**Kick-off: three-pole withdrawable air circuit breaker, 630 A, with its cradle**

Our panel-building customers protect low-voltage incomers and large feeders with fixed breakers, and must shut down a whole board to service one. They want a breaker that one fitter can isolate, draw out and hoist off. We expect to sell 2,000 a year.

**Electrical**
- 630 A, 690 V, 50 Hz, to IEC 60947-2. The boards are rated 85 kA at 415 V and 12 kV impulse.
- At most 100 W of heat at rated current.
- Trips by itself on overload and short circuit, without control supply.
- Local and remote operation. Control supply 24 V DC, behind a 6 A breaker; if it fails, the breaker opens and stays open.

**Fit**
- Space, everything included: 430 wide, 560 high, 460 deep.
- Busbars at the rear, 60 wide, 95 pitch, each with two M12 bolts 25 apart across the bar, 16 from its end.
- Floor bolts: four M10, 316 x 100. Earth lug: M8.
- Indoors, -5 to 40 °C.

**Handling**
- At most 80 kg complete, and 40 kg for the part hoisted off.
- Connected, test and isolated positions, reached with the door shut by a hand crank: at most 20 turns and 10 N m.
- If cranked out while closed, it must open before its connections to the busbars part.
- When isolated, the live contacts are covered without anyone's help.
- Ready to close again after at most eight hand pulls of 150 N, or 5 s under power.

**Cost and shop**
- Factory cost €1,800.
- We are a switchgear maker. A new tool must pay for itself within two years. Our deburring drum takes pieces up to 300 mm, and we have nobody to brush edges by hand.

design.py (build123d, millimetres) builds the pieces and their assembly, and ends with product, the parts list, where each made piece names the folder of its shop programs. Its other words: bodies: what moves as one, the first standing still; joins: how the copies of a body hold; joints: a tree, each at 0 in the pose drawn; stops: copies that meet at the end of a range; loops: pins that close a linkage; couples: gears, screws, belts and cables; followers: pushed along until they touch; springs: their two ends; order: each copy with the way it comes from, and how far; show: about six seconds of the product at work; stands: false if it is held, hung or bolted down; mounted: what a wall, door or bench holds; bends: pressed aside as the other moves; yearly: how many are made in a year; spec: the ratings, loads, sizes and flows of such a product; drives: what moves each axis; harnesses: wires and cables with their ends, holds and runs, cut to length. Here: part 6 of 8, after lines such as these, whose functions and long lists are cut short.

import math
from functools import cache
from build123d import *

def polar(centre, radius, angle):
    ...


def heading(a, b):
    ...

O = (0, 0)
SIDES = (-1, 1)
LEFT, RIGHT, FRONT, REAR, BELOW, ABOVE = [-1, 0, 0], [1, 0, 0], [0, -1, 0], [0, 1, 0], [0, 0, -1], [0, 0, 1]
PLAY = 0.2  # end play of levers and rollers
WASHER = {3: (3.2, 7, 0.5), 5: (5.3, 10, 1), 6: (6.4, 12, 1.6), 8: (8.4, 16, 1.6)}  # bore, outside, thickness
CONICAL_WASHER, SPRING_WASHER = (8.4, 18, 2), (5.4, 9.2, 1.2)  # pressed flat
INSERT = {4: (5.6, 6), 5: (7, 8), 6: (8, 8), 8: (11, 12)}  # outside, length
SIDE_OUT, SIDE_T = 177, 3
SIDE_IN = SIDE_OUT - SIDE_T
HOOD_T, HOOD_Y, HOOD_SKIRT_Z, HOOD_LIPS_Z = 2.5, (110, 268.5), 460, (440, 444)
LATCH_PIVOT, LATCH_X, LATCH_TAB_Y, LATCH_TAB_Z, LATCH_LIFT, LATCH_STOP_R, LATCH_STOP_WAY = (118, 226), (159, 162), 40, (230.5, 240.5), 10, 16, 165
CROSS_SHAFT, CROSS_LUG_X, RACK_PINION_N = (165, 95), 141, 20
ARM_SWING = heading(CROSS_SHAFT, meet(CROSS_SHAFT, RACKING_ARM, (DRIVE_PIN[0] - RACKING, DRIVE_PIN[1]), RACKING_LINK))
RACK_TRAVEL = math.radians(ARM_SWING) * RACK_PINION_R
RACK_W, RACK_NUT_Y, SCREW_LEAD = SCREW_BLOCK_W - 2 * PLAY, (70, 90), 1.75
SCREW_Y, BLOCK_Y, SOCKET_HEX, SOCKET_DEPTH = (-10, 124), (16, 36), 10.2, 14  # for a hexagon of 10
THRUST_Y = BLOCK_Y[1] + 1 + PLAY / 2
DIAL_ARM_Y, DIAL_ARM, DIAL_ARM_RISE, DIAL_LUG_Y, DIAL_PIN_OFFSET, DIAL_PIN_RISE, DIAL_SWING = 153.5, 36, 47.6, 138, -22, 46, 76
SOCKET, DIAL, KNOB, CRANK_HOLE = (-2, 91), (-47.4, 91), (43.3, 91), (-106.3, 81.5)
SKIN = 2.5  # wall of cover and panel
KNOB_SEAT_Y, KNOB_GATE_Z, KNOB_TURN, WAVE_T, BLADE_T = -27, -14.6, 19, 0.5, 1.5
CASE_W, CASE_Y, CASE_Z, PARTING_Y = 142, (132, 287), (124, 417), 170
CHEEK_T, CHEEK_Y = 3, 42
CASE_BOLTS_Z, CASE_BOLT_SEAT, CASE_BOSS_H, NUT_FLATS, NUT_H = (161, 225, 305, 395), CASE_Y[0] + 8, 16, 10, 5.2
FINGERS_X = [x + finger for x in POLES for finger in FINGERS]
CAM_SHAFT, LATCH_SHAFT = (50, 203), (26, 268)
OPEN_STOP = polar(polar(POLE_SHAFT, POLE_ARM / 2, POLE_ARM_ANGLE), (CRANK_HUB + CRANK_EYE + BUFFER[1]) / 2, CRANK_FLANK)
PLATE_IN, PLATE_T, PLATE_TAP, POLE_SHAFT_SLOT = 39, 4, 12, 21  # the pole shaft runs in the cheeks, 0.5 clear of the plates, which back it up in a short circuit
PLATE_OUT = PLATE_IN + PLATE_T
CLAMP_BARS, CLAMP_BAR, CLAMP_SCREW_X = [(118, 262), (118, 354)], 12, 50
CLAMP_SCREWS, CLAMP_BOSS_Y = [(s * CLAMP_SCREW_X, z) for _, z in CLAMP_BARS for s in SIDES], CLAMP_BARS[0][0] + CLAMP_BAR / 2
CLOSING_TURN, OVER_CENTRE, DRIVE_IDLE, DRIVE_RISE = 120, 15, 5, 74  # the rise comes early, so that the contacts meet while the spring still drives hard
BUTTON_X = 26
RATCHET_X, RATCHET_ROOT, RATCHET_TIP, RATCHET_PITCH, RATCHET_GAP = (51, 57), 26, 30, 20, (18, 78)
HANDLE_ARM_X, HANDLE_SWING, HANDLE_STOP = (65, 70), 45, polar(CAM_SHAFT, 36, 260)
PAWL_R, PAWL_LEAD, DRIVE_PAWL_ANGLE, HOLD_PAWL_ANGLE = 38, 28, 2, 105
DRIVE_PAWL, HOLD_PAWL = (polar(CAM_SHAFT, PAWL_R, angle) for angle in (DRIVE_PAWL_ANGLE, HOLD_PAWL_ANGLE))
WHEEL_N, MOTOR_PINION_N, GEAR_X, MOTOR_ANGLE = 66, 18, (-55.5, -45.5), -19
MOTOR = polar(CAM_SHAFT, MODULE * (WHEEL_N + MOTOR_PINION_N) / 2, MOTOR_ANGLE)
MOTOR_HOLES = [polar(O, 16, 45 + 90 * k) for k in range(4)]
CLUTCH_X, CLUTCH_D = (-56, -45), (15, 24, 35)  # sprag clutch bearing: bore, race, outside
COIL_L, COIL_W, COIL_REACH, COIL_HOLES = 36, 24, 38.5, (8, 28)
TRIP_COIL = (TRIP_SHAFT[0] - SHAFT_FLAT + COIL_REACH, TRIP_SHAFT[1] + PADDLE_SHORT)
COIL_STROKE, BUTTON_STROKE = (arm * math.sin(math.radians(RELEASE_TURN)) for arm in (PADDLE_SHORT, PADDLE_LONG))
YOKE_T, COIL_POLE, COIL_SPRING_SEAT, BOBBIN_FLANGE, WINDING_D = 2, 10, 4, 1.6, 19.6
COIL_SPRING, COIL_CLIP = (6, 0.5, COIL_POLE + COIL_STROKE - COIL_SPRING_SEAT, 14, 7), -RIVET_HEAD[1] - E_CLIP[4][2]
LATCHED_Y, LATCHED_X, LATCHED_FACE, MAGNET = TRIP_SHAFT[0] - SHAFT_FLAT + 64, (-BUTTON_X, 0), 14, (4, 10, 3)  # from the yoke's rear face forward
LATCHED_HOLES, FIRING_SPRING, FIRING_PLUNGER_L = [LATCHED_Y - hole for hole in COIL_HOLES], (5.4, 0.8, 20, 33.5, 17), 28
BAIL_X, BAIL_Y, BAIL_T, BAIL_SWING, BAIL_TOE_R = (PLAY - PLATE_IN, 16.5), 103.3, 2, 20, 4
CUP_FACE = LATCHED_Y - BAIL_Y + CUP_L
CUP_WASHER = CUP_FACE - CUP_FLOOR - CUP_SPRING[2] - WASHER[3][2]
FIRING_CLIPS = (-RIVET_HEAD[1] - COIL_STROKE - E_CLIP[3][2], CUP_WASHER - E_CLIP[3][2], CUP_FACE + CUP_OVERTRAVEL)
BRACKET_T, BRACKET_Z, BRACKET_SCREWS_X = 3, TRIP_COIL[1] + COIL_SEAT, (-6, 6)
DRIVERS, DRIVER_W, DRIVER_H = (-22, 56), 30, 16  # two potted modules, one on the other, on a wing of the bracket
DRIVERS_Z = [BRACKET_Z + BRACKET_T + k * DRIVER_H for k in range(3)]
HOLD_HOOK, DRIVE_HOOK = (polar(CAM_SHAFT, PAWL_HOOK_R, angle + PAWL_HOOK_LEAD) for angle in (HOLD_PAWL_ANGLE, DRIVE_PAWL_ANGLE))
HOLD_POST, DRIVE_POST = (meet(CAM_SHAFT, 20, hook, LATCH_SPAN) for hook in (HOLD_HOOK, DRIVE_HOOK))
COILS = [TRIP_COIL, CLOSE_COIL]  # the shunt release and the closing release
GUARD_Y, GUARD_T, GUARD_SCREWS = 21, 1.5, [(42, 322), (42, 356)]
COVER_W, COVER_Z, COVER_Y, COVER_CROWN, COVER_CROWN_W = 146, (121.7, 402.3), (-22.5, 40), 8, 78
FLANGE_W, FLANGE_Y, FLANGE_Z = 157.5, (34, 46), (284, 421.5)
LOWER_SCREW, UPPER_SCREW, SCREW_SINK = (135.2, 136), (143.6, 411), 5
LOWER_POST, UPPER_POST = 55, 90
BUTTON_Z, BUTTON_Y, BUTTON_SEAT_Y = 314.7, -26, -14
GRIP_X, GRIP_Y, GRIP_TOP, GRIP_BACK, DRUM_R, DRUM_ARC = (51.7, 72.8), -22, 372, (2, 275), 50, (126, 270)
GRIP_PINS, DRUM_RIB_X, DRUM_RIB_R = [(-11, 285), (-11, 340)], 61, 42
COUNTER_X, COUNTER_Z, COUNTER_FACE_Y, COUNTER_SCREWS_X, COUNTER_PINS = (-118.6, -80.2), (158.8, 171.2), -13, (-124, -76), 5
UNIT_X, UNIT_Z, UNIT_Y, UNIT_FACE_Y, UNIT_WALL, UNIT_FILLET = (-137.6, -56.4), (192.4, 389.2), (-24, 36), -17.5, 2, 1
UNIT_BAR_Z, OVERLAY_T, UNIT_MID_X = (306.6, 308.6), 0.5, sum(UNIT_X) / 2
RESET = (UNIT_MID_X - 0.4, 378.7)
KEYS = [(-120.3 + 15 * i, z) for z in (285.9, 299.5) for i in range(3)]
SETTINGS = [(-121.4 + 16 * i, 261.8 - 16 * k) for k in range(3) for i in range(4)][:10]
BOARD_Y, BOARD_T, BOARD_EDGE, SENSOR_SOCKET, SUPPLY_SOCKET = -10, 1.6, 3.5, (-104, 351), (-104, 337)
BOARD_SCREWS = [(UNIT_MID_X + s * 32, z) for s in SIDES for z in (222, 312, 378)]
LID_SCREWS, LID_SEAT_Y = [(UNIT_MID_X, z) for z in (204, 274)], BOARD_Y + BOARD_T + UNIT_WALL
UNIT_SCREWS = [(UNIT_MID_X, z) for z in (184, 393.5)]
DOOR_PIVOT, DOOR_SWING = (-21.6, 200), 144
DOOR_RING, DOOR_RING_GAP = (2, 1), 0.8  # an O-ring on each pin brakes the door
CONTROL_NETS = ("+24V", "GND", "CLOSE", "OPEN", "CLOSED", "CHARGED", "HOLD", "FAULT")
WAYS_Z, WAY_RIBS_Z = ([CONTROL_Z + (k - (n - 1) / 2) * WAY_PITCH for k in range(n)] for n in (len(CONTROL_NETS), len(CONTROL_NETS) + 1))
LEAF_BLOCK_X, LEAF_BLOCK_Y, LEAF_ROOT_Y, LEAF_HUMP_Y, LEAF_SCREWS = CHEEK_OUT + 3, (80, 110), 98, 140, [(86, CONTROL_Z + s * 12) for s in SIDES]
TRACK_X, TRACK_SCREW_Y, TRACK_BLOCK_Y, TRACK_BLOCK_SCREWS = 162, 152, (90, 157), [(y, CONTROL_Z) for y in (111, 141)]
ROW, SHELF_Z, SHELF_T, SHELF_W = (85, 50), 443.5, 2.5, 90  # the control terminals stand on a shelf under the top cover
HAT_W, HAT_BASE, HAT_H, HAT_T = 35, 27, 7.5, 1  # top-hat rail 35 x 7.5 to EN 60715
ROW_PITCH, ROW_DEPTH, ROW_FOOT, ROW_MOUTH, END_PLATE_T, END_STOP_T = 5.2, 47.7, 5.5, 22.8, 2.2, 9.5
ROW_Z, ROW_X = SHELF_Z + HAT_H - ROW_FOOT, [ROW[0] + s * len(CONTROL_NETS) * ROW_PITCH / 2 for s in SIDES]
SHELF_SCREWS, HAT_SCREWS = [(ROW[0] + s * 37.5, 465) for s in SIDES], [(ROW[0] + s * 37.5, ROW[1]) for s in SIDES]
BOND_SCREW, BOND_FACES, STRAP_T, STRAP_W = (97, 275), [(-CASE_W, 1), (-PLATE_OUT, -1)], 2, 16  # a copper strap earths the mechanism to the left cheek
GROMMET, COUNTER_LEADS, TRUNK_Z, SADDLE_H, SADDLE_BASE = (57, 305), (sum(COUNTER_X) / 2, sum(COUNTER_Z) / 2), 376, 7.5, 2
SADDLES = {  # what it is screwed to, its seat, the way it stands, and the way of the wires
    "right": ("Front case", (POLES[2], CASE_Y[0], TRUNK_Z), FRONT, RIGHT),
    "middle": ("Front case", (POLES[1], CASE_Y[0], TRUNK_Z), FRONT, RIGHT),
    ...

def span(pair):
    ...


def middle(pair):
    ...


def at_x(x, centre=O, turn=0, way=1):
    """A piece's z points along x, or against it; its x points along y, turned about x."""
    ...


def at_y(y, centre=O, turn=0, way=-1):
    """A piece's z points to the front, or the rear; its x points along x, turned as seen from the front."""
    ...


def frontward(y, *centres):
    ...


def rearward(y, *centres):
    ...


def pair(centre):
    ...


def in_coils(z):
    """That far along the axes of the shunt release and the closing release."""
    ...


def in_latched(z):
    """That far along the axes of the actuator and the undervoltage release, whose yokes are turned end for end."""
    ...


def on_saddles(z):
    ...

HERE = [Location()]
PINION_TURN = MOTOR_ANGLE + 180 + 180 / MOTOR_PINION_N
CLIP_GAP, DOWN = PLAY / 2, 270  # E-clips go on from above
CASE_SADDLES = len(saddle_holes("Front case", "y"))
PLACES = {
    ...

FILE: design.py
    "Pawl": [at_x(RATCHET_X[0], HOLD_PAWL, HOLD_PAWL_ANGLE), at_x(RATCHET_X[0], DRIVE_PAWL, DRIVE_PAWL_ANGLE)],
    "Pawl stud": [at_x(PLATE_OUT, HOLD_PAWL)],
    "Handle pawl stud": [at_x(HANDLE_ARM_X[0], DRIVE_PAWL, way=-1)],
    "Pawl clip": [at_x(RATCHET_X[1] + CLIP_GAP, HOLD_PAWL, DOWN), at_x(RATCHET_X[0] - CLIP_GAP, DRIVE_PAWL, DOWN, -1)],
    "Pawl hook": [at_x(RATCHET_X[1], HOLD_HOOK, way=-1), at_x(RATCHET_X[0], DRIVE_HOOK)],
    "Holding pawl post": [at_x(PLATE_IN + 0.4, HOLD_POST)],
    "Driving pawl post": [at_x(HANDLE_ARM_X[1], DRIVE_POST, way=-1)],
    "Motor": [at_x(-PLATE_IN, MOTOR, way=-1)],
    "Motor shaft": [at_x(-PLATE_IN, MOTOR, PINION_TURN, -1)],
    "Motor screw": [at_x(-PLATE_OUT, (MOTOR[0] + y, MOTOR[1] + z), way=-1) for y, z in MOTOR_HOLES],
    "Motor pinion": [at_x(GEAR_X[0], MOTOR, PINION_TURN)],
    "Pinion clip": [at_x(GEAR_X[0], MOTOR, DOWN, -1)],
    "Motor wheel": [at_x(GEAR_X[0], CAM_SHAFT, MOTOR_ANGLE)],
    "Clutch inner ring": [at_x(CLUTCH_X[0], CAM_SHAFT)],
    "Clutch outer ring": [at_x(CLUTCH_X[0], CAM_SHAFT)],
    "Coil yoke": in_coils(0) + in_latched(0),
    "Coil pole": in_coils(YOKE_T),
    "Coil bobbin": in_coils(COIL_L / 2) + in_latched(COIL_L / 2),
    "Coil winding": in_coils(YOKE_T + BOBBIN_FLANGE),
    "Coil spring": in_coils(COIL_SPRING_SEAT),
    "Coil plunger": in_coils(COIL_POLE + COIL_STROKE),
    "Coil rod": in_coils(0),
    "Coil clip": in_coils(COIL_CLIP),
    "Coil screw": [at_x(PLATE_OUT, (y + hole, z)) for y, z in COILS for hole in COIL_HOLES] + [at_x(-PLATE_OUT, (y, TRIP_COIL[1]), way=-1) for y in LATCHED_HOLES],
    "Magnet pole": in_latched(YOKE_T)[:1],
    "Latching magnet": in_latched(LATCHED_FACE - 2 * MAGNET[2])[:1],
    "Pole shoe": in_latched(LATCHED_FACE - MAGNET[2])[:1],
    "Actuator winding": in_latched(YOKE_T + BOBBIN_FLANGE)[:1],
    "Holding pole": in_latched(YOKE_T)[1:],
    "Undervoltage winding": in_latched(YOKE_T + BOBBIN_FLANGE)[1:],
    "Firing spring": in_latched(LATCHED_FACE),
    "Firing plunger": in_latched(LATCHED_FACE),
    "Firing rod": in_latched(0),
    "Firing clip": in_latched(FIRING_CLIPS[0]) + [in_latched(z)[0] for z in FIRING_CLIPS[1:]],
    "Firing washer": in_latched(CUP_WASHER)[:1],
    "Reset cup": in_latched(CUP_FACE)[:1],
    "Overtravel spring": in_latched(CUP_WASHER + WASHER[3][2])[:1],
    "Release bracket": HERE,
    "Release screw": [Pos(0, y, BRACKET_Z + BRACKET_T) for y in LATCHED_HOLES],
    "Bracket screw": rearward(CLAMP_BOSS_Y + BRACKET_T, *[(x, CLAMP_BARS[1][1]) for x in BRACKET_SCREWS_X]),
    "Undervoltage driver": [Pos(*DRIVERS, DRIVERS_Z[0])],
    "Close timer": [Pos(*DRIVERS, DRIVERS_Z[1])],
    "Module screw": [Pos(*DRIVERS, DRIVERS_Z[2])],
    "Reset bail": HERE,
    "Bail clip": [at_x(BAIL_X[1] + CLIP_GAP, OPEN_STOP, DOWN)],
    "Slot guard": HERE,
    "Guard screw": [at_x(PLATE_OUT + GUARD_T, centre) for centre in GUARD_SCREWS],
    # Handle, cover and buttons
    "Handle arm": [at_x(HANDLE_ARM_X[0], CAM_SHAFT)],
    "Handle bush": [at_x(HANDLE_ARM_X[1], CAM_SHAFT)],
    "Handle shim": [at_x(RATCHET_X[1] + PLAY, CAM_SHAFT)],
    "Handle clip": [at_x(HANDLE_ARM_X[1] + 1 + CLIP_GAP, CAM_SHAFT, 225)],
    "Handle stop": [at_x(PLATE_OUT, HANDLE_STOP)],
    "Handle grip": HERE,
    "Grip pin": [at_x(middle(GRIP_X), pin) for pin in GRIP_PINS],
    "Front cover": HERE,
    "Lower post": frontward(CHEEK_Y, *pair(LOWER_SCREW)),
    "Upper post": frontward(CASE_Y[0], *pair(UPPER_SCREW)),
    "Post insert": frontward(CASE_Y[0], *pair(UPPER_SCREW)),
    "Cover screw": frontward(COVER_Y[0] + SCREW_SINK, *pair(LOWER_SCREW)) + frontward(FLANGE_Y[0] + SCREW_SINK, *pair(UPPER_SCREW)),
    "Rating label": [at_y(COVER_Y[0] + 0.5)],
    "Open button": rearward(BUTTON_Y, (-BUTTON_X, BUTTON_Z)),
    "Close button": rearward(BUTTON_Y, (BUTTON_X, BUTTON_Z)),
    "Counter": HERE,
    "Counter screw": frontward(CHEEK_Y - 3, *[(x, middle(COUNTER_Z)) for x in COUNTER_SCREWS_X]),
    # Trip unit
    "Trip unit case": HERE,
    "Trip unit lid": HERE,
    "Trip unit board": [at_y(BOARD_Y + BOARD_T)],
    "Display": HERE,
    "Setting dial": frontward(BOARD_Y, *SETTINGS),
    "Test key": frontward(BOARD_Y, KEYS[0]),
    "Key": frontward(BOARD_Y, *KEYS[1:]),
    "Reset key": frontward(BOARD_Y, RESET),
    "Display overlay": [at_y(UNIT_FACE_Y)],
    "Settings overlay": [at_y(UNIT_FACE_Y)],
    "Settings door": [Pos(UNIT_MID_X, *DOOR_PIVOT)],
    "Door pin": [at_x(x - s * 3.5, DOOR_PIVOT) for s, x in zip(SIDES, UNIT_X)],
    "Door ring": [at_x(x - s * (SKIN + DOOR_RING_GAP / 2), DOOR_PIVOT) for s, x in zip(SIDES, UNIT_X)],
    "Board screw": rearward(BOARD_Y + BOARD_T, *BOARD_SCREWS),
    "Lid screw": rearward(LID_SEAT_Y, *LID_SCREWS),
    "Trip unit screw": frontward(UNIT_Y[1], *UNIT_SCREWS),
    # Control circuit and wiring
    "Leaf block": HERE,
    "Control leaf": [Pos(0, 0, z) for z in WAYS_Z],
    "Leaf block screw": [at_x(LEAF_BLOCK_X, screw) for screw in LEAF_SCREWS],
    "Track block": HERE,
    "Track block insert": [at_x(SIDE_IN, screw) for screw in TRACK_BLOCK_SCREWS],
    "Control track": [Pos(0, 0, z) for z in WAYS_Z],
    "Track screw": [at_x(TRACK_X, (TRACK_SCREW_Y, z), way=-1) for z in WAYS_Z],
    "Track block screw": [at_x(SIDE_OUT, screw) for screw in TRACK_BLOCK_SCREWS],
    "Terminal shelf": HERE,
    "Shelf screw": frontward(HOOD_Y[0] - SHELF_T, *SHELF_SCREWS),
    "Hat rail": [Pos(*ROW, SHELF_Z)],
    "Hat rail screw": [Pos(*screw, SHELF_Z + HAT_T) for screw in HAT_SCREWS],
    "Control terminal": [Pos(ROW_X[0] + (k + 0.5) * ROW_PITCH, ROW[1], ROW_Z) for k in range(len(CONTROL_NETS))],
    "End plate": [Pos(ROW_X[1] + END_PLATE_T / 2, ROW[1], ROW_Z)],
    "End stop": [Pos(x, ROW[1], ROW_Z) for x in (ROW_X[0] - END_STOP_T / 2, ROW_X[1] + END_PLATE_T + END_STOP_T / 2)],
    "Cable saddle": on_saddles(0),
    "Case saddle screw": on_saddles(SADDLE_BASE)[:CASE_SADDLES],
    "Saddle screw": on_saddles(SADDLE_BASE)[CASE_SADDLES:],
    "Grommet": [at_x(PLATE_IN, GROMMET)],
    "Bond strap": HERE,
    "Bond washer": [at_x(x + way * STRAP_T, BOND_SCREW, way=way) for x, way in BOND_FACES],
    "Bond screw": [at_x(x + way * (STRAP_T + SPRING_WASHER[2]), BOND_SCREW, way=way) for x, way in BOND_FACES],
}


def placed(name, piece):
    return [place * piece for place in PLACES[name]]


# ---------------------------------------------------------------- Materials and bought parts

def plastic(colour):
    return {"material": "PC-ABS V0", "finish": f"{colour} plastic"}


def foil(colour):
    return {"material": "polyester film", "finish": f"{colour} plastic"}


def rubber(colour):
    return {"material": "silicone", "finish": f"{colour} rubber"}


def thread(d, start, end, male=False):
    return {"male": male, "d": d, "pitch": {3: 0.5, 4: 0.7, 5: 0.8, 6: 1, 8: 1.25, 12: SCREW_LEAD}[d], "from": start, "to": end}


def unit(name, material, finish, grams, threads=None):
    return {"bought": name, "material": material, "finish": finish, "grams": grams, **({"threads": threads} if threads else {})}


def insert(d):
    outside, length = INSERT[d]
    return unit(f"knurled press-in brass insert M{d}, {outside} x {length}", "brass C360", "brass", {4: 0.7, 5: 1.3, 6: 1.5, 8: 4.6}[d], [thread(d, [0, 0, 0], [0, 0, -length])])


def bush(bore, length, grams):
    return unit(f"flanged composite bush {bore} x {bore + 2} x {length}, flange {bore + 8}", "mild steel strip with sintered bronze and PTFE lining", "tin-plated steel", grams)


def spring_pin(d, length):
    return unit(f"spring pin ISO 8752 {d} x {length}", "spring steel", "oiled spring steel", round(0.004 * d * d * length, 1))


def necked_pin(d, length):
    return unit(f"grooved pin with neck DIN 1469 C {d} x {length}", "free-cutting steel 11SMnPb30", "zinc steel", round(0.006 * d * d * length, 1))


def standoff(length):
    threads = [thread(5, [0, 0, 0], [0, 0, -7], male=True), thread(4, [0, 0, length], [0, 0, length - 12])]
    return unit(f"steel hexagon standoff M4 female, M5 male, {length} + 7, 7 across flats", "free-cutting steel 11SMnPb30", "zinc steel", round(length / 3), threads)


SHEET = {"material": "steel DC01", "finish": "zinc steel"}
PLATE = {"material": "structural steel S355", "finish": "zinc steel"}
HOOD = {"material": "steel DC01", "finish": "#dfe2df paint"}
GUARD = {"material": "steel DC01", "finish": "#8f908e paint"}
FLAG = {"material": "steel DC01", "finish": "#dcdddb paint"}
ARC_STEEL = {"material": "steel DC01", "finish": "nickel"}
TURNED = {"material": "free-cutting steel 11SMnPb30", "finish": "zinc steel"}
RIVETED = {"material": "mild steel S235", "finish": "zinc steel", "set": True}
TUBE = {"material": "mild steel S235", "finish": "zinc steel"}
SHAFT = {"material": "steel C45", "finish": "blackened steel"}
HARD = {"material": "case-hardening steel 16MnCr5", "finish": "blackened steel"}
BRONZE = {"material": "phosphor bronze", "finish": "bronze"}
STAINLESS = {"material": "stainless steel 303", "finish": "stainless steel"}
WIRE = {"material": "spring steel", "finish": "blackened steel"}
LEAF = {"material": "stainless spring steel 301", "finish": "stainless steel"}
NON_MAGNETIC = {"material": "stainless steel 304", "finish": "stainless steel"}
CONTACT_LEAF = {"material": "phosphor bronze", "finish": "silver", "flexible": True}
CONTACT_STRIP = {"material": "brass C260", "finish": "silver"}
CONDUCTOR = {"material": "copper ETP", "finish": "silver"}
EARTH_COPPER = {"material": "copper ETP", "finish": "tin"}
FIXED_SILVER = {"material": "silver contact AgNi", "finish": "silver"}
MOVING_SILVER = {"material": "silver contact AgSnO2", "finish": "silver"}
TUNGSTEN = {"material": "tungsten-copper contact", "finish": "#8d7668 metal"}
BMC = {"material": "BMC", "finish": "#26272a plastic"}
BARRIER = {"material": "GPO-3 laminate", "finish": "#303134 plastic"}
LID = {"material": "GPO-3 laminate", "finish": "#c9cbc8 plastic"}
GASSING = {"material": "PA6-GF30 V0", "finish": "#d8d2bd plastic"}
G10 = {"material": "G10 laminate", "finish": "#a9b37a plastic"}
FORMER = {"material": "PBT-GF30 V0", "finish": "black plastic"}
WINDING = {"material": "copper winding", "finish": "copper"}
CORE = {"material": "grain-oriented electrical steel", "finish": "grey steel"}
POTTING = {"material": "cast polyurethane", "finish": "black plastic"}
BUFFER_RUBBER = {"material": "rubber PU", "finish": "#b5852f rubber"}
BOARD = {"material": "FR4", "finish": "green plastic"}
WINDOW = {"material": "PC V0", "finish": "clear"}
GEAR_MOTOR = "DC motor with planetary gearbox, 42 across, 24 V, 2.8 A, 60 rpm, 5 N m"
CLUTCH = "sprag clutch one-way bearing 15 x 35 x 11, 17 N m"
MICROSWITCH = "lever microswitch V3, roller lever 25 mm, 16 A 250 V"
PIECES = {
    # Cradle frame
    "Left side": {"folder": "left_side", **SHEET},
    "Right side": {"folder": "right_side", **SHEET},
    "Top cover": {"folder": "top_cover", **SHEET},
    "Arc hood": {"folder": "arc_hood", **HOOD},
    "Hood nut": {"bought": "CLINCH M6", "finish": "zinc steel"},
    "Base pan": {"folder": "base_pan", **SHEET},
    "Pan nut": {"bought": "CLINCH M6", "finish": "zinc steel"},
    "Door catch": {"folder": "door_catch", **SHEET},
    "Guide strip": {"folder": "guide_strip", **SHEET},
    "Left earth rail": {"folder": "left_earth_rail", **SHEET},
    "Right earth rail": {"folder": "right_earth_rail", **SHEET},
    "Guide nut": {"bought": "CLINCH M6", "finish": "zinc steel"},
    "Guide washer": {"bought": "ISO7089 M6", "finish": "zinc steel"},
    "Guide screw": {"bought": "ISO4762 M6x16", "finish": "zinc steel"},
    "Roller stud": {"folder": "roller_stud", **TURNED},
    "Carriage roller": {"folder": "carriage_roller", **TURNED},
    "Roller clip": {"bought": "DIN6799 6"},
    "Stop stud": {"folder": "stop_stud", **TURNED},
    "Lock stud": {"folder": "lock_stud", **TURNED},
    "Coding stud": {"folder": "coding_stud", **TURNED},
    "Side washer": {"bought": "ISO7089 M6", "finish": "zinc steel"},
    "Side screw": {"bought": "ISO4762 M6x12", "finish": "zinc steel"},
    "Stud washer": {"bought": "ISO7089 M5", "finish": "zinc steel"},
    "Stud screw": {"bought": "ISO4762 M5x10", "finish": "zinc steel"},
    "Top washer": {"bought": "ISO7089 M5", "finish": "zinc steel"},
    "Top screw": {"bought": "ISO4762 M5x8", "finish": "zinc steel"},
    "Earth bolt": {"bought": "ISO4017 M8x35", "finish": "zinc steel"},
    "Earth washer": {"bought": "ISO7089 M8", "finish": "zinc steel"},
    "Earth nut": {"bought": "ISO4032 M8", "finish": "zinc steel"},
    # Rear wall, terminals and shutter
    "Rear wall": {"folder": "rear_wall", **BMC},
    "Wall insert": insert(6),
    "Wall washer": {"bought": "ISO7089 M6", "finish": "zinc steel"},
    "Wall screw": {"bought": "ISO4762 M6x12", "finish": "zinc steel"},
    "Terminal": {"folder": "terminal", **CONDUCTOR},
    "Terminal insert": insert(8),
    "Terminal washer": {"bought": "ISO7089 M8", "finish": "zinc steel"},
    "Terminal screw": {"bought": "ISO4762 M8x25", "finish": "zinc steel"},
    "Cluster finger": {"folder": "cluster_finger", **CONDUCTOR},
    "Cluster spring": {"folder": "cluster_spring", **NON_MAGNETIC},
    "Cluster cage": {"folder": "cluster_cage", **NON_MAGNETIC},
    "Shutter mask": {"folder": "shutter_mask", **BARRIER},
    "Shutter": {"folder": "shutter", **BARRIER},
    "Shutter guide": {"folder": "shutter_guide", **TURNED},
    "Shutter post": {"folder": "shutter_post", **TURNED},
    "Shutter hook": {"folder": "shutter_hook", **RIVETED},
    "Shutter eye": {"folder": "shutter_eye", **RIVETED},
    "Shutter spring": {"folder": "shutter_spring", **WIRE},
    "Shutter screw": {"bought": "ISO4762 M5x45", "finish": "zinc steel"},
    "Shutter lever": {"folder": "shutter_lever", **PLATE},
    "Lever stud": {"folder": "lever_stud", **TURNED},
    "Lever clip": {"bought": "DIN6799 8"},
    "Lever washer": {"bought": "ISO7089 M8", "finish": "zinc steel"},
    "Lever screw": {"bought": "ISO4762 M8x10", "finish": "zinc steel"},
    # Carriage, rails and racking drive
    "Carriage": {"folder": "carriage", **SHEET},
    "Left rail": {"folder": "left_rail", **PLATE},
    "Right rail": {"folder": "right_rail", **PLATE},
    "Rail pin": {"folder": "rail_pin", **RIVETED},
    "Drive pin": {"folder": "drive_pin", **RIVETED},
    "Latch stud": {"folder": "latch_stud", **RIVETED},
    "Latch stop": spring_pin(4, 10),
    "Left rail latch": {"folder": "left_rail_latch", **SHEET},
    "Right rail latch": {"folder": "right_rail_latch", **SHEET},
    "Rail latch clip": {"bought": "DIN6799 6"},
    "Screw block": {"folder": "screw_block", **PLATE},
    "Bearing plate": {"folder": "bearing_plate", **PLATE},
    "Pinion bush": bush(16, 12, 6.3),
    "Screw bush": bush(12, 7, 3.35),
    "Racking screw": {"folder": "racking_screw", **SHAFT, "threads": [thread(12, [0, 0, THRUST_Y - 2 - SCREW_Y[0]], [0, 0, span(SCREW_Y)], male=True)]},

    "Thrust nut": {"bought": "ISO7040 M12", "finish": "zinc steel"},
    "Rack": {"folder": "rack", **SHAFT, "threads": [thread(12, *[[0, y, SOCKET[1]] for y in RACK_NUT_Y])]},
    "Rack pinion": {"folder": "rack_pinion", **SHAFT},
    "Pinion pin": spring_pin(5, 24),
    "Cross shaft": {"folder": "cross_shaft", **SHAFT},
    "Cross shaft bush": bush(16, 12, 6.3),
    "Cross shaft clip": {"bought": "DIN6799 12"},
    "Racking arm": {"folder": "racking_arm", **PLATE},
    "Arm pin": {"folder": "arm_pin", **RIVETED},
    "Arm washer": unit("large or penny washer ISO7093 M6, 18 x 1.6, zinc steel", "steel", "zinc steel", 2.8),
    "Arm screw": {"bought": "ISO4762 M6x12", "finish": "zinc steel"},
    "Racking link": {"folder": "racking_link", **PLATE},
    "Hold-in hook": {"folder": "hold_in_hook", "material": "high-strength steel S700MC", "finish": "zinc steel"},
    "Hold-in pivot": {"bought": "ISO2338 10x20"},
    "Hold-in pin": {"bought": "ISO2338 6x16"},
    "Dial pin": spring_pin(4, 32),
    "Dial rod": {"folder": "dial_rod", **PLATE},
    "Position dial": {"folder": "position_dial", "material": "acetal (POM)", "finish": "#5c5e5e plastic"},
    "Interlock cam": {"folder": "interlock_cam", **SHEET},
    "Interlock rod": {"folder": "interlock_rod", **SHEET},
    "Interlock stud": {"folder": "interlock_stud", **SHAFT},
    "Interlock clip": {"bought": "DIN6799 5"},
    "Racking panel": {"folder": "racking_panel", **plastic("#bdbebb")},
    "Panel screw": {"bought": "ISO7045 M5x8", "finish": "blackened steel"},
    "Lock knob": {"folder": "lock_knob", **plastic("#8a8c8d")},
    "Lock washer": unit("wave spring washer 8.2 x 12.6 x 0.2, 15 N at 0.5 high", "spring steel", "blackened steel", 0.12),
    "Lock blade": {"folder": "lock_blade", **SHEET},
    "Lock screw": {"bought": "TAPPING 4.2x9.5", "finish": "zinc steel"},
    "Crank grip": {"folder": "crank_grip", **TURNED},
    "Crank arm": {"folder": "crank_arm", **PLATE},
    "Crank shank": {"folder": "crank_shank", **TURNED},
    "Crank grip pin": spring_pin(4, 14),
    "Crank shank pin": spring_pin(4, 10),
    # Breaker cases and poles
    "Rear case": {"folder": "rear_case", **BMC},
    "Front case": {"folder": "front_case", **BMC},
    "Case washer": {"bought": "ISO7089 M6", "finish": "zinc steel"},
    "Case bolt": {"bought": "ISO4762 M6x100", "finish": "zinc steel"},
    "Lug bolt": {"bought": "ISO4762 M6x30", "finish": "zinc steel"},
    "Case nut": {"bought": "square nut DIN 557 M6", "material": "steel C45", "finish": "zinc steel", "grams": 3, "threads": [{"male": False, "d": 6, "pitch": 1, "from": [0, 0, 0], "to": [0, 0, NUT_H]}]},
    "Back plate": {"folder": "back_plate", **BARRIER},
    "Back screw": {"bought": "TAPPING 4.2x13", "finish": "zinc steel"},
    "Left cheek": {"folder": "left_cheek", **SHEET},
    "Right cheek": {"folder": "right_cheek", **SHEET},
    "Cheek insert": insert(6),
    "Cheek screw": {"bought": "ISO4762 M6x10", "finish": "zinc steel"},
    "Carrying pin": {"folder": "carrying_pin", **RIVETED},
    "Latch pin": {"folder": "latch_pin", **RIVETED},
    "Lifting pin": {"folder": "lifting_pin", **RIVETED},
    "Hold-in pad": {"folder": "hold_in_pad", **PLATE},
    "Earth leaf": {"folder": "earth_leaf", **EARTH_COPPER},
    "Earth spring": {"folder": "earth_spring", **LEAF},
    "Earth leaf screw": {"bought": "ISO4762 M5x8", "finish": "zinc steel"},
    "Stab": {"folder": "stab", **CONDUCTOR},
    "Line block": {"folder": "line_block", **CONDUCTOR},
    "Load block": {"folder": "load_block", **CONDUCTOR},
    "Block washer": unit("conical spring washer DIN 6796 M8, 8.4 x 18 x 2", "spring steel", "zinc steel", 3.1),
    "Block screw": {"bought": "ISO4762 M8x25", "finish": "zinc steel"},
    "Fixed contact": {"folder": "fixed_contact", **FIXED_SILVER},
    "Arcing contact": {"folder": "arcing_contact", **TUNGSTEN},
    "Arc runner": {"folder": "arc_runner", **ARC_STEEL},
    "Carrier": {"folder": "carrier", **BMC},
    "Carrier buffer": {"folder": "carrier_buffer", **BUFFER_RUBBER},
    "Carrier leg": {"folder": "carrier_leg", **G10},
    "Carrier pivot": {"bought": "ISO2338 10x80"},
    "Carrier pin": {"bought": "ISO2338 8x60"},
    "Finger pin": {"bought": "ISO2338 8x60"},
    "Gas seal": {"folder": "gas_seal", **GASSING},
    "Contact finger": {"folder": "contact_finger", **CONDUCTOR},
    "Finger tip": {"folder": "finger_tip", **MOVING_SILVER},
    "Contact spring": {"folder": "contact_spring", **WIRE},
    "Arc plate": {"folder": "arc_plate", **ARC_STEEL, "set": True},
    "Front runner": {"folder": "front_runner", **ARC_STEEL},
    "Chute wall": {"folder": "chute_wall", **BMC},
    "Chute baffle": {"folder": "chute_baffle", **BARRIER},
    "Chute filter": {"folder": "chute_filter", **ARC_STEEL},
    "Chute lid": {"folder": "chute_lid", **LID},
    "Chute screw": {"bought": "TAPPING 4.2x13", "finish": "zinc steel"},
    "Sensor case": {"folder": "sensor_case", **FORMER},
    "Sensor winding": {"folder": "sensor_winding", **WINDING},
    "Sensor core": {"folder": "sensor_core", **CORE},
    "Sensor potting": {"folder": "sensor_potting", **POTTING},
    # Pole shaft and toggle
    "Pole shaft": {"folder": "pole_shaft", **PLATE},
    "Pole shaft bush": bush(12, 7, 3.35),
    "Pole crank": {"folder": "pole_crank", **PLATE},
    "Reset cam": {"folder": "reset_cam", **PLATE},
    "Pole link": {"folder": "pole_link", **G10},
    "Link pin": {"folder": "link_pin", **HARD},
    "Link clip": {"bought": "DIN6799 6"},
    "Main link": {"folder": "main_link", **HARD},
    "Guide link": {"folder": "guide_link", **HARD},
    "Main pin": {"folder": "main_pin", **HARD},
    "Cam roller": {"folder": "cam_roller", **HARD},
    "Opening buffer": {"folder": "opening_buffer", **BUFFER_RUBBER},
    "Switch": unit(MICROSWITCH, "PBT", "black plastic", 6.1),
    "Switch lever": unit(MICROSWITCH, "stainless steel", "stainless steel", 0.84),
    "Auxiliary switch screw": {"bought": "ISO4762 M3x35", "finish": "zinc steel"},
    "Limit switch screw": {"bought": "ISO4762 M3x14", "finish": "zinc steel"},
    # Stored-energy mechanism
    "Left plate": {"folder": "left_plate", **PLATE},
    "Right plate": {"folder": "right_plate", **PLATE},
    "Plate spacer": {"folder": "plate_spacer", **SHAFT},
    "Spring beam": {"folder": "spring_beam", **PLATE},
    "Latch shaft": {"folder": "latch_shaft", **SHAFT},
    "Plate screw": {"bought": "ISO7380 M6x12", "finish": "zinc steel"},
    "Latch shaft washer": unit("large or penny washer ISO7093 M5, 15 x 1.2, zinc steel", "steel", "zinc steel", 1.5),
    "Latch shaft screw": {"bought": "ISO7380 M5x10", "finish": "zinc steel"},
    "Latch clip": {"bought": "DIN6799 8"},
    "Clamp bar": {"folder": "clamp_bar", **PLATE},
    "Clamp insert": insert(6),
    "Clamp screw": {"bought": "ISO4762 M6x20", "finish": "zinc steel"},
    "Cam shaft": {"folder": "cam_shaft", **SHAFT},
    "Cam shaft bush": bush(16, 12, 6.3),
    "Drive cam": {"folder": "drive_cam", **HARD},
    "Charge cam": {"folder": "charge_cam", **HARD},
    "Stop cam": {"folder": "stop_cam", **HARD},
    "End cam spacer": {"folder": "end_cam_spacer", **TUBE},
    "Left cam spacer": {"folder": "left_cam_spacer", **TUBE},
    "Right cam spacer": {"folder": "right_cam_spacer", **TUBE},
    "Ratchet": {"folder": "ratchet", **HARD},
    "Ratchet key": unit("round-ended key 5 x 5 x 12 to DIN 6885", "steel C45", "bright steel", 2.14),
    "Closing latch": {"folder": "closing_latch", **HARD},
    "Close blocker": {"folder": "close_blocker", **PLATE},
    "Trip latch": {"folder": "trip_latch", **HARD},
    "Trip latch hub": {"folder": "trip_latch_hub", **BRONZE},
    "Back stop": {"folder": "back_stop", **SHAFT},
    "Guide pin": {"folder": "guide_pin", **HARD},
    "Trip shaft": {"folder": "trip_shaft", **HARD},
    "Close shaft": {"folder": "close_shaft", **HARD},
    "Close paddle": {"folder": "close_paddle", **PLATE},
    "Button lever": {"folder": "button_lever", **PLATE},
    "Button lever clip": {"bought": "DIN6799 8"},
    "Anti-pump stud": {"folder": "anti_pump_stud", **RIVETED},
    "Anti-pump link": {"folder": "anti_pump_link", **SHEET},
    "Anti-pump clip": {"bought": "DIN6799 3.2"},
    "Anti-pump pin": {"folder": "anti_pump_pin", **SHAFT},
    "Anti-pump post": necked_pin(4, 12),
    "Trip flap": {"folder": "trip_flap", **SHEET},
    "Flap screw": {"bought": "ISO7380 M3x8", "finish": "zinc steel"},
    "Rocker shaft": {"folder": "rocker_shaft", **SHAFT},
    "Rocker bush": bush(12, 7, 3.35),
    "Rocker plate": {"folder": "rocker_plate", **PLATE},
    "Rocker roller pin": {"bought": "ISO2338 8x28"},
    "Rocker eye pin": {"bought": "ISO2338 8x16"},
    "Spring plunger": {"folder": "spring_plunger", **SHAFT},
    "Spring sleeve": {"folder": "spring_sleeve", **BRONZE},
    "Strut washer": {"bought": "ISO7089 M6", "finish": "zinc steel"},
    "Strut screw": {"bought": "ISO4762 M6x12", "finish": "zinc steel"},
    "Closing spring": {"folder": "closing_spring", **WIRE},
    "Latch spring": {"folder": "latch_spring", **WIRE},
    "Reset spring": {"folder": "reset_spring", **WIRE},
    "Return spring": {"folder": "return_spring", **WIRE},
    "Latch hook": necked_pin(4, 12),
    "Shaft spring post": necked_pin(4, 12),
    "Closing latch post": necked_pin(4, 16),
    "Trip latch hook": necked_pin(4, 25),
    "Trip latch post": necked_pin(4, 35),
    "Blocker hook": necked_pin(4, 8),
    "Blocker post": necked_pin(4, 35),
    "Opening post": necked_pin(6, 20),
    "Handle hook": necked_pin(6, 20),
    "Handle post": {"folder": "handle_post", **RIVETED},
    "Position flag": {"folder": "position_flag", **FLAG},
    "Spring flag": {"folder": "spring_flag", **FLAG},
    "Pawl": {"folder": "pawl", **HARD},
    "Pawl stud": {"folder": "pawl_stud", **RIVETED},
    "Handle pawl stud": {"folder": "handle_pawl_stud", **RIVETED},
    "Pawl clip": {"bought": "DIN6799 5"},
    "Pawl hook": necked_pin(4, 12),
    "Holding pawl post": necked_pin(4, 10),
    "Driving pawl post": necked_pin(4, 12),
    "Motor": unit(GEAR_MOTOR, "steel and zinc", "steel", 690, [thread(4, [*at, 0], [*at, -8]) for at in MOTOR_HOLES]),
    "Motor shaft": unit(GEAR_MOTOR, "steel C45", "steel", 11.8),
    "Motor screw": {"bought": "ISO7380 M4x10", "finish": "zinc steel"},
    "Motor pinion": {"folder": "motor_pinion", **SHAFT},
    "Pinion clip": {"bought": "DIN6799 6"},
    "Motor wheel": {"folder": "motor_wheel", **SHAFT},
    "Clutch inner ring": unit(CLUTCH, "bearing steel 100Cr6", "bright steel", 18),
    "Clutch outer ring": unit(CLUTCH, "bearing steel 100Cr6", "bright steel", 37),
    "Coil yoke": {"folder": "coil_yoke", **SHEET},
    "Coil pole": {"folder": "coil_pole", **RIVETED},
    "Coil bobbin": {"folder": "coil_bobbin", **FORMER},
    "Coil winding": {"folder": "coil_winding", **WINDING},
    "Coil spring": {"folder": "coil_spring", **WIRE},
    "Coil plunger": {"folder": "coil_plunger", **TURNED},
    "Coil rod": {"folder": "coil_rod", **STAINLESS},
    "Coil clip": {"bought": "DIN6799 3.2"},
    "Coil screw": {"bought": "ISO7380 M3x6", "finish": "zinc steel"},
    "Magnet pole": {"folder": "magnet_pole", **RIVETED},
    "Latching magnet": unit("ring magnet 10 x 4 x 3, magnetised along, neodymium", "neodymium magnet", "nickel", 1.48),
    "Pole shoe": {"folder": "pole_shoe", **TURNED},
    "Actuator winding": {"folder": "actuator_winding", **WINDING},
    "Holding pole": {"folder": "holding_pole", **RIVETED},
    "Undervoltage winding": {"folder": "undervoltage_winding", **WINDING},
    "Firing spring": {"folder": "firing_spring", **WIRE},
    "Firing plunger": {"folder": "firing_plunger", **TURNED},
    "Firing rod": {"folder": "firing_rod", **STAINLESS},
    "Firing clip": {"bought": "DIN6799 2.3"},
    "Firing washer": {"bought": "ISO7089 M3", "finish": "zinc steel"},
    "Reset cup": {"folder": "reset_cup", **TURNED},
    "Overtravel spring": {"folder": "overtravel_spring", **WIRE},
    "Release bracket": {"folder": "release_bracket", **SHEET},
    "Release screw": {"bought": "ISO7380 M3x5", "finish": "zinc steel"},
    "Bracket screw": {"bought": "ISO7380 M4x10", "finish": "zinc steel"},
    "Undervoltage driver": unit("potted pick-and-hold solenoid driver module 30 x 30 x 16 with leads, 24 V, 15 A for 60 ms from 20 V, then 7 %", "PBT", "black plastic", 24),
    "Close timer": unit("potted interval timer module 30 x 30 x 16 with leads, 24 V, 15 A, one pulse of 0.1 s each time it is powered", "PBT", "black plastic", 24),
    "Module screw": {"bought": "ISO4762 M4x35", "finish": "zinc steel"},
    "Reset bail": {"folder": "reset_bail", **PLATE},
    "Bail clip": {"bought": "DIN6799 9"},
    "Slot guard": {"folder": "slot_guard", **GUARD},
    "Guard screw": {"bought": "ISO7380 M4x6", "finish": "zinc steel"},
    # Handle, cover and buttons
    "Handle arm": {"folder": "handle_arm", **PLATE},
    "Handle bush": bush(16, 12, 6.3),
    "Handle shim": unit("support ring 16 x 22 x 1.5, steel, DIN 988", "steel", "bright steel", 2.1),
    "Handle clip": {"bought": "DIN6799 12"},
    "Handle stop": {"folder": "handle_stop", **RIVETED},
    "Handle grip": {"folder": "handle_grip", **plastic("#bdbebb")},
    "Grip pin": spring_pin(4, 20),
    "Front cover": {"folder": "front_cover", **plastic("#bdbebb")},
    "Lower post": standoff(LOWER_POST),
    "Upper post": standoff(UPPER_POST),
    "Post insert": insert(5),
    "Cover screw": {"bought": "ISO7045 M4x12", "finish": "zinc steel"},
    "Rating label": {"folder": "rating_label", **foil("#cfd0ce")},
    "Open button": {"folder": "open_button", **plastic("#b5202a")},
    "Close button": {"folder": "close_button", **plastic("#4f9a2a")},
    "Counter": unit("electromechanical pulse counter, 5 digits, 24 V, 1 W", "ABS and steel", "#d6d7d5 plastic", 60),
    "Counter screw": {"bought": "ISO7045 M4x8", "finish": "zinc steel"},
    # Trip unit
    "Trip unit case": {"folder": "trip_unit_case", **plastic("#b4b7b8")},
    "Trip unit lid": {"folder": "trip_unit_lid", **plastic("#b4b7b8")},
    "Trip unit board": {"folder": "trip_unit_board", **BOARD},
    "Display": unit("graphic LCD module 128 x 64, 58 x 30, 3.3 V", "glass", "#7f8672 plastic", 14),
    "Setting dial": unit("trimmer potentiometer 10 k with ten detents, 10 x 10, slotted", "PA6", "white plastic", 0.8),
    "Test key": {"folder": "key", **rubber("#d9643a")},
    "Key": {"folder": "key", **rubber("#2c3036")},
    "Reset key": {"folder": "reset_key", **rubber("#1c1e22")},
    "Display overlay": {"folder": "display_overlay", **foil("#7f97ad")},
    "Settings overlay": {"folder": "settings_overlay", **foil("#4c6579")},
    "Settings door": {"folder": "settings_door", **WINDOW},
    "Door pin": spring_pin(2, 6),
    "Door ring": {"bought": "ORING 2x1"},
    "Board screw": {"bought": "TAPPING 2.9x6.5", "finish": "zinc steel"},
    "Lid screw": {"bought": "TAPPING 2.9x9.5", "finish": "zinc steel"},
    "Trip unit screw": {"bought": "ISO7045 M4x10", "finish": "zinc steel"},
    # Control circuit and wiring
    "Leaf block": {"folder": "leaf_block", **FORMER},
    "Control leaf": {"folder": "control_leaf", **CONTACT_LEAF},
    "Leaf block screw": {"bought": "ISO7380 M4x8", "finish": "zinc steel"},
    "Track block": {"folder": "track_block", **FORMER},
    "Track block insert": insert(4),
    "Control track": {"folder": "control_track", **CONTACT_STRIP},
    "Track screw": {"bought": "TAPPING 2.2x6.5", "finish": "zinc steel"},
    "Track block screw": {"bought": "ISO7380 M4x8", "finish": "zinc steel"},
    "Terminal shelf": {"folder": "terminal_shelf", **SHEET},
    "Shelf screw": {"bought": "ISO7380 M4x6", "finish": "zinc steel"},
    "Hat rail": unit("top-hat DIN rail 35 x 7.5 to EN 60715, punched, 85 long", "steel", "zinc steel", 30),
    "Hat rail screw": {"bought": "ISO7380 M4x6", "finish": "zinc steel"},
    "Control terminal": unit("rail terminal 2.5 mm2 24 A", "PA6-GF30 V0", "light grey plastic", 7.3),
    "End plate": unit("end plate for a row of terminals on a 35 mm rail, 2.2 wide", "PA6-GF30 V0", "light grey plastic", 2.5),
    "End stop": unit("screw-on end clamp for a 35 mm rail, 9.5 wide", "PA6-GF30 V0", "grey plastic", 9),
    "Cable saddle": unit("screw-on cable tie saddle 13 x 8, M3, for ties of 2.5", "PA6", "white plastic", 0.55),
    "Case saddle screw": {"bought": "TAPPING 2.9x9.5", "finish": "zinc steel"},
    "Saddle screw": {"bought": "ISO7380 M3x6", "finish": "zinc steel"},
    "Grommet": unit("push-in grommet for a 10 mm hole, bore 7, 4 mm panel", "rubber NBR", "black rubber", 0.7),
    "Bond strap": {"folder": "bond_strap", **EARTH_COPPER},
    "Bond washer": unit("spring lock washer M5, DIN 127 B, 5.1 x 9.2 x 1.2", "zinc steel", "zinc steel", 0.39),
    "Bond screw": {"bought": "ISO4762 M5x8", "finish": "zinc steel"},
}


# ---------------------------------------------------------------- Bodies, joins and joints

def every(*names):
    return [f"{name}-{k + 1}" for name in names for k in range(len(PLACES[name]))]


def share(k, shares, *names):
    """The copies of these pieces that belong to one side, pole or finger, counted from 0."""
    return [copy for name in names for n, copy in enumerate(every(name)) if n * shares // len(PLACES[name]) == k]


def saddles(piece):
    """The cable saddles on a piece, then their screws."""
    return [[copy for copy, (on, *_) in zip(copies, SADDLES.values()) if on == piece] for copies in (every("Cable saddle"), every("Case saddle screw", "Saddle screw"))]


def joined(how, firsts, seconds):
    """Joins each of the first copies to its share of the second."""
    return [[first, seconds[k * len(seconds) // len(firsts)], how] for k, first in enumerate(firsts)]


def hinge(name, on, centre, limits=None, x=0, **more):
    """About x; a joint has the name of the body that it moves."""
    return {"name": name, "type": "hinge", "on": on, "moves": name, "at": [x, *centre], "axis": RIGHT, **({"range": limits} if limits else {}), **more}


def front_hinge(name, centre, y, limits, **more):
    return {"name": name, "type": "hinge", "on": "cradle", "moves": name, "at": [centre[0], y, centre[1]], "axis": REAR, "range": limits, **more}


def slide(name, on, at, axis, limits, **more):
    return {"name": name, "type": "slide", "on": on, "moves": name, "at": at, "axis": axis, "range": limits, **more}


def stop(joint, at, *between):
    return {"joint": joint, "at": at, "between": list(between)}


def follower(joint, toward, *between):
    return {"joint": joint, "between": list(between), "toward": toward}


def loop(first, second, x, centre, slot_from=None):
    slot = {"type": "slot", "along": [0, *polar(O, 1, heading(slot_from, centre))]} if slot_from else {}
    return {"between": [first, second], "at": [x, *centre], "axis": RIGHT, **slot}


def spring(name, k, length, first, second):
    ends = [list((PLACES[name][k] * Pos(0, 0, z)).position) for z in (0, length)]
    return {"copy": f"{name}-{k + 1}", "from": [first, ends[0]], "to": [second, ends[1]]}


HANDS = [(0, "Left", LEFT, RIGHT), (1, "Right", RIGHT, LEFT)]  # number, name, its outside, its inside
ISOLATED = -360 * RACK_TRAVEL / SCREW_LEAD  # the racking screw, turned out
UNLATCHED = {"racking screw": ISOLATED, "left rail latch": -LATCH_LIFT, "right rail latch": -LATCH_LIFT}
RELEASES, LATCHED = ("shunt release", "closing release"), ("trip actuator", "undervoltage release")
LATCHED_POLES, LATCHED_WINDINGS = every("Magnet pole", "Holding pole"), every("Actuator winding", "Undervoltage winding")
CHUTE_STACK = ("Arc plate", "Front runner", "Chute baffle", "Chute filter")
CLOSING = {"close button": BUTTON_STROKE, "cam shaft": DRIVE_IDLE + 9, "trip latch": 0}  # the drive cam's flank is about to meet the knee

RACKING_BODIES = {
    "racking screw": every("Racking screw", "Thrust nut"),
    "rack": every("Rack"),
    "cross shaft": every("Cross shaft", "Rack pinion", "Pinion pin", "Cross shaft clip", "Racking arm", "Arm pin", "Arm washer", "Arm screw", "Dial pin"),
    **{f"{hand.lower()} racking link": share(k, 2, "Racking link") for k, hand, _, _ in HANDS},
    **{f"{hand.lower()} hold-in hook": share(k, 2, "Hold-in hook", "Hold-in pivot", "Hold-in pin") for k, hand, _, _ in HANDS},
    "position dial": every("Dial rod", "Position dial"),
    "socket lock": every("Lock knob", "Lock washer", "Lock blade", "Lock screw"),
    "crank": every("Crank grip", "Crank grip pin"),
    "crank arm": every("Crank arm", "Crank shank pin"),
    "crank shank": every("Crank shank"),
    "carriage": every("Carriage", "Rail pin", "Drive pin", "Latch stud", "Latch stop", "Rail latch clip"),
    "rails": every("Left rail", "Right rail"),
    "left rail latch": every("Left rail latch"),
    "right rail latch": every("Right rail latch"),
    "left shutter lever": ["Shutter lever-1"],
    "right shutter lever": ["Shutter lever-2"],
    "shutter": every("Shutter", "Shutter hook", "Shutter eye"),
}
BREAKER = every(
    "Rear case", "Front case", "Case washer", "Case bolt", "Lug bolt", "Case nut", "Back plate", "Back screw", "Left cheek", "Right cheek", "Cheek insert", "Cheek screw",
    "Carrying pin", "Latch pin", "Lifting pin", "Hold-in pad", "Earth leaf", "Earth leaf screw", "Stab", "Line block", "Load block", "Block washer", "Block screw", "Fixed contact", "Arcing contact", "Arc runner",
    *CHUTE_STACK, "Chute wall", "Chute lid", "Chute screw", "Sensor case", "Sensor winding", "Sensor core", "Sensor potting", "Pole shaft bush", "Left plate", "Right plate", "Plate spacer",
    "Opening buffer", "Switch", "Auxiliary switch screw", "Limit switch screw", "Coil yoke", "Coil pole", "Coil bobbin", "Coil winding", "Coil spring", "Coil screw",
    "Magnet pole", "Latching magnet", "Pole shoe", "Actuator winding", "Holding pole", "Undervoltage winding", "Firing spring", "Release bracket", "Release screw", "Bracket screw", "Bail clip",
    "Undervoltage driver", "Close timer", "Module screw", "Carrier buffer", "Earth spring", "Bond strap",
    "Back stop", "Anti-pump post", "Latch shaft", "Latch shaft washer", "Latch shaft screw", "Plate screw", "Latch clip", "Clamp bar", "Clamp insert", "Clamp screw", "Cam shaft bush", "Rocker bush", "Spring beam", "Spring sleeve", "Closing spring", "Return spring", "Reset spring",
    "Holding pawl post", "Shaft spring post", "Closing latch post", "Trip latch post", "Blocker post", "Opening post", "Handle post", "Handle stop", "Interlock stud", "Interlock clip",
    "Motor", "Motor screw", "Slot guard", "Guard screw", "Front cover", "Lower post", "Upper post", "Post insert", "Cover screw", "Rating label", "Counter", "Counter screw", "Trip unit case",
    "Trip unit lid", "Trip unit board", "Display", "Setting dial", "Test key", "Key", "Reset key", "Display overlay", "Settings overlay", "Door pin", "Door ring", "Board screw", "Lid screw",
    "Trip unit screw", "Leaf block", "Control leaf", "Leaf block screw", "Grommet", "Bond washer", "Bond screw")
BREAKER += ["Pawl stud-1", "Pawl clip-1", *every("Latch spring")[:4], *every("Latch spring")[5:]]
BREAKER += [copy for piece in ("Front case", "Left cheek", "Right cheek", "Right plate") for copies in saddles(piece) for copy in copies]
MECHANISM_BODIES = {
    "cam shaft": every("Cam shaft", "Drive cam", "Charge cam", "Stop cam", "End cam spacer", "Left cam spacer", "Right cam spacer", "Ratchet", "Ratchet key", "Handle shim", "Handle clip",
                       "Clutch inner ring", "Clutch outer ring", "Motor wheel"),
    "motor shaft": every("Motor shaft", "Motor pinion", "Pinion clip"),
    "handle": every("Handle arm", "Handle bush", "Handle hook", "Handle grip", "Grip pin", "Driving pawl post") + ["Handle pawl stud-1", "Pawl clip-2", "Latch spring-5"],
    "holding pawl": ["Pawl-1", "Pawl hook-1"],
    "driving pawl": ["Pawl-2", "Pawl hook-2"],
    "rocker": every("Rocker shaft", "Rocker plate", "Rocker roller pin", "Rocker eye pin") + ["Cam roller-2", "Cam roller-3"],
    "spring plunger": every("Spring plunger", "Strut washer", "Strut screw"),
    "spring flag": every("Spring flag"),
    "closing latch": ["Closing latch-1", "Latch hook-2"],
    "close shaft": ["Close shaft-1", "Close paddle-1", "Latch hook-1", "Button lever clip-1"],
    "button lever": every("Button lever", "Anti-pump stud", "Anti-pump clip"),
    "anti-pump link": every("Anti-pump link", "Anti-pump pin"),
    "close button": every("Close button"),
    "close blocker": every("Close blocker", "Blocker hook"),
    "trip latch": every("Trip latch", "Trip latch hub", "Trip latch hook", "Guide pin"),
    "trip shaft": every("Trip shaft", "Trip flap", "Flap screw"),
    "interlock rod": every("Interlock rod"),
    "open button": every("Open button"),
    **{name: share(k, 2, "Coil plunger", "Coil rod", "Coil clip") for k, name in enumerate(RELEASES)},
    "trip actuator": ["Firing plunger-1", "Firing rod-1", "Firing clip-1", "Firing clip-3", "Firing clip-4", *every("Firing washer", "Reset cup", "Overtravel spring")],
    "undervoltage release": ["Firing plunger-2", "Firing rod-2", "Firing clip-2"],
    "reset bail": every("Reset bail"),
    "guide links": every("Guide link") + ["Link pin-4", "Link clip-4", "Cam roller-1"],
    "main links": every("Main link"),
    "pole shaft": every("Pole shaft", "Pole crank", "Reset cam", "Main pin") + ["Link clip-5"],
    "position flag": every("Position flag"),
    "settings door": every("Settings door"),
    **{f"switch {k + 1}": [lever] for k, lever in enumerate(every("Switch lever"))},
    **{f"pole links {k + 1}": share(k, 3, "Pole link") + [f"Link pin-{k + 1}", f"Link clip-{k + 1}"] for k in range(3)},
    **{f"carrier {k + 1}": share(k, 3, "Carrier", "Carrier leg", "Carrier pivot", "Carrier pin", "Finger pin", "Gas seal", "Contact spring") for k in range(3)},
    **{f"finger {k + 1}": [f"Contact finger-{k + 1}", f"Finger tip-{k + 1}"] for k in range(len(FINGERS_X))},
}

JOINS = [
    *joined("weld", every("Door catch", "Screw block", "Bearing plate", "Interlock cam"), every("Base pan")),
    *joined("weld", every("Bearing plate"), every("Screw block")),
    *joined("press", every("Pinion bush"), every("Bearing plate")),
    *joined("stake", every("Arm pin"), every("Racking arm")),
    *joined("press", every("Hold-in pivot", "Hold-in pin"), 2 * every("Hold-in hook")),
    *joined("weld", every("Hold-in pad"), every("Left cheek", "Right cheek")),
    *joined("press", every("Hood nut"), every("Arc hood")),
    *joined("press", every("Guide nut"), every("Left earth rail", "Right earth rail")),
    *joined("press", every("Wall insert", "Terminal insert"), every("Rear wall")),
    *joined("stake", every("Shutter hook", "Shutter eye"), every("Shutter")),
    *joined("press", every("Screw bush"), every("Screw block")),
    *joined("press", every("Cross shaft bush", "Pan nut"), every("Base pan")),
    *joined("press", every("Pinion pin", "Dial pin"), every("Cross shaft")),
    *joined("press", every("Pinion pin", "Dial rod", "Crank grip pin", "Crank shank pin"), every("Rack pinion", "Position dial", "Crank grip", "Crank arm")),
    *joined("stake", every("Rail pin", "Drive pin", "Latch stud"), every("Carriage")),
    *joined("press", every("Latch stop"), every("Carriage")),
    *[join for name in ("Carrying pin", "Latch pin", "Lifting pin") for join in joined("stake", every(name), every("Left cheek", "Right cheek"))],
    *joined("press", every("Pole shaft bush"), every("Left cheek", "Right cheek")),
    *joined("press", every("Track block insert"), every("Track block")),
    *[join for side in (0, 1) for join in joined("stake", every("Arc plate"), every("Chute wall")[side::2])],
    *joined("press", every("Clamp insert", "Post insert"), every("Front case")),
    *joined("glue", every("Carrier buffer"), every("Front case")),
    *joined("press", every("Cheek insert"), 2 * every("Front case", "Rear case")),
    *joined("braze", every("Stab"), every("Line block", "Load block")),
    *joined("braze", every("Fixed contact", "Arcing contact", "Arc runner"), 3 * every("Line block")),
    *joined("braze", every("Finger tip"), every("Contact finger")),
    *[[pin, leg, "press"] for k in range(3) for leg in share(k, 3, "Carrier leg") for pin in share(k, 3, "Carrier pivot", "Carrier pin", "Finger pin")],
    *joined("glue", every("Sensor core"), every("Sensor winding")),
    *joined("glue", every("Sensor winding"), every("Sensor potting")),
    *joined("glue", every("Sensor potting"), every("Sensor case")),
    *joined("press", every("Spring sleeve"), every("Spring beam")),
    *joined("weld", every("Pole crank", "Reset cam"), every("Pole shaft")),
    *joined("press", every("Opening buffer"), every("Plate spacer")),
    *joined("press", every("Cam shaft bush", "Rocker bush", "Shaft spring post"), 3 * every("Left plate", "Right plate")),
    *joined("press", every("Closing latch post", "Blocker post", "Opening post", "Interlock stud"), every("Left plate")),
    *joined("press", every("Anti-pump post", "Trip latch post", "Holding pawl post"), every("Right plate")),
    *joined("stake", every("Handle stop", "Handle post", "Pawl stud"), every("Right plate")),
    *joined("stake", every("Handle pawl stud"), every("Handle arm")),
    *joined("stake", every("Anti-pump stud"), every("Button lever")),
    *joined("press", every("Anti-pump pin"), every("Anti-pump link")),
    *joined("stake", every("Coil pole") + LATCHED_POLES, every("Coil yoke")),
    *joined("glue", every("Magnet pole", "Pole shoe"), every("Latching magnet")),
    *joined("press", every("Coil rod", "Firing rod"), every("Coil plunger", "Firing plunger")),
    *joined("linked", every("Coil winding") + LATCHED_WINDINGS, every("Coil bobbin")),
    *joined("press", every("Pawl hook", "Blocker hook"), every("Pawl", "Close blocker")),
    *joined("press", every("Ratchet", "Clutch inner ring"), every("Cam shaft")),
    *joined("press", every("Clutch outer ring", "Guide pin"), every("Motor wheel", "Trip latch")),
    *[[pin, plate, "press"] for plate in every("Trip latch") for pin in every("Trip latch hub", "Trip latch hook")],
    *joined("press", every("Close paddle", "Latch hook"), every("Close shaft", "Close paddle", "Closing latch")),
    *[[pin, plate, "press"] for plate in every("Rocker plate") for pin in every("Rocker shaft", "Rocker roller pin", "Rocker eye pin")],
    *joined("press", every("Handle bush", "Handle hook", "Grip pin", "Driving pawl post"), every("Handle arm")),
    *joined("press", every("Grip pin"), every("Handle grip")),
    *joined("glue", every("Rating label", "Display overlay", "Settings overlay"), every("Front cover", "Trip unit case", "Trip unit case")),
    *joined("press", every("Door pin"), every("Trip unit case")),
    *joined("solder", every("Display", "Setting dial"), every("Trip unit board")),
    *joined("press", every("Control leaf"), every("Leaf block")),
    *joined("snap", every("Grommet"), every("Right plate")),
    *joined("clamp", every("End stop"), every("Hat rail")),
]

JOINTS = [
    front_hinge("racking screw", SOCKET, middle(BLOCK_Y), [ISOLATED, 0]),
    slide("rack", "cradle", [SOCKET[0], middle(RACK_NUT_Y), SOCKET[1]], REAR, [0, RACK_TRAVEL]),
    hinge("cross shaft", "cradle", CROSS_SHAFT, [0, ARM_SWING]),
    front_hinge("position dial", DIAL, DIAL_LUG_Y, [-DIAL_SWING, 0]),
    front_hinge("socket lock", KNOB, KNOB_SEAT_Y, [-KNOB_TURN, 0], holds_by=["Lock washer-1", "Racking panel-1"]),
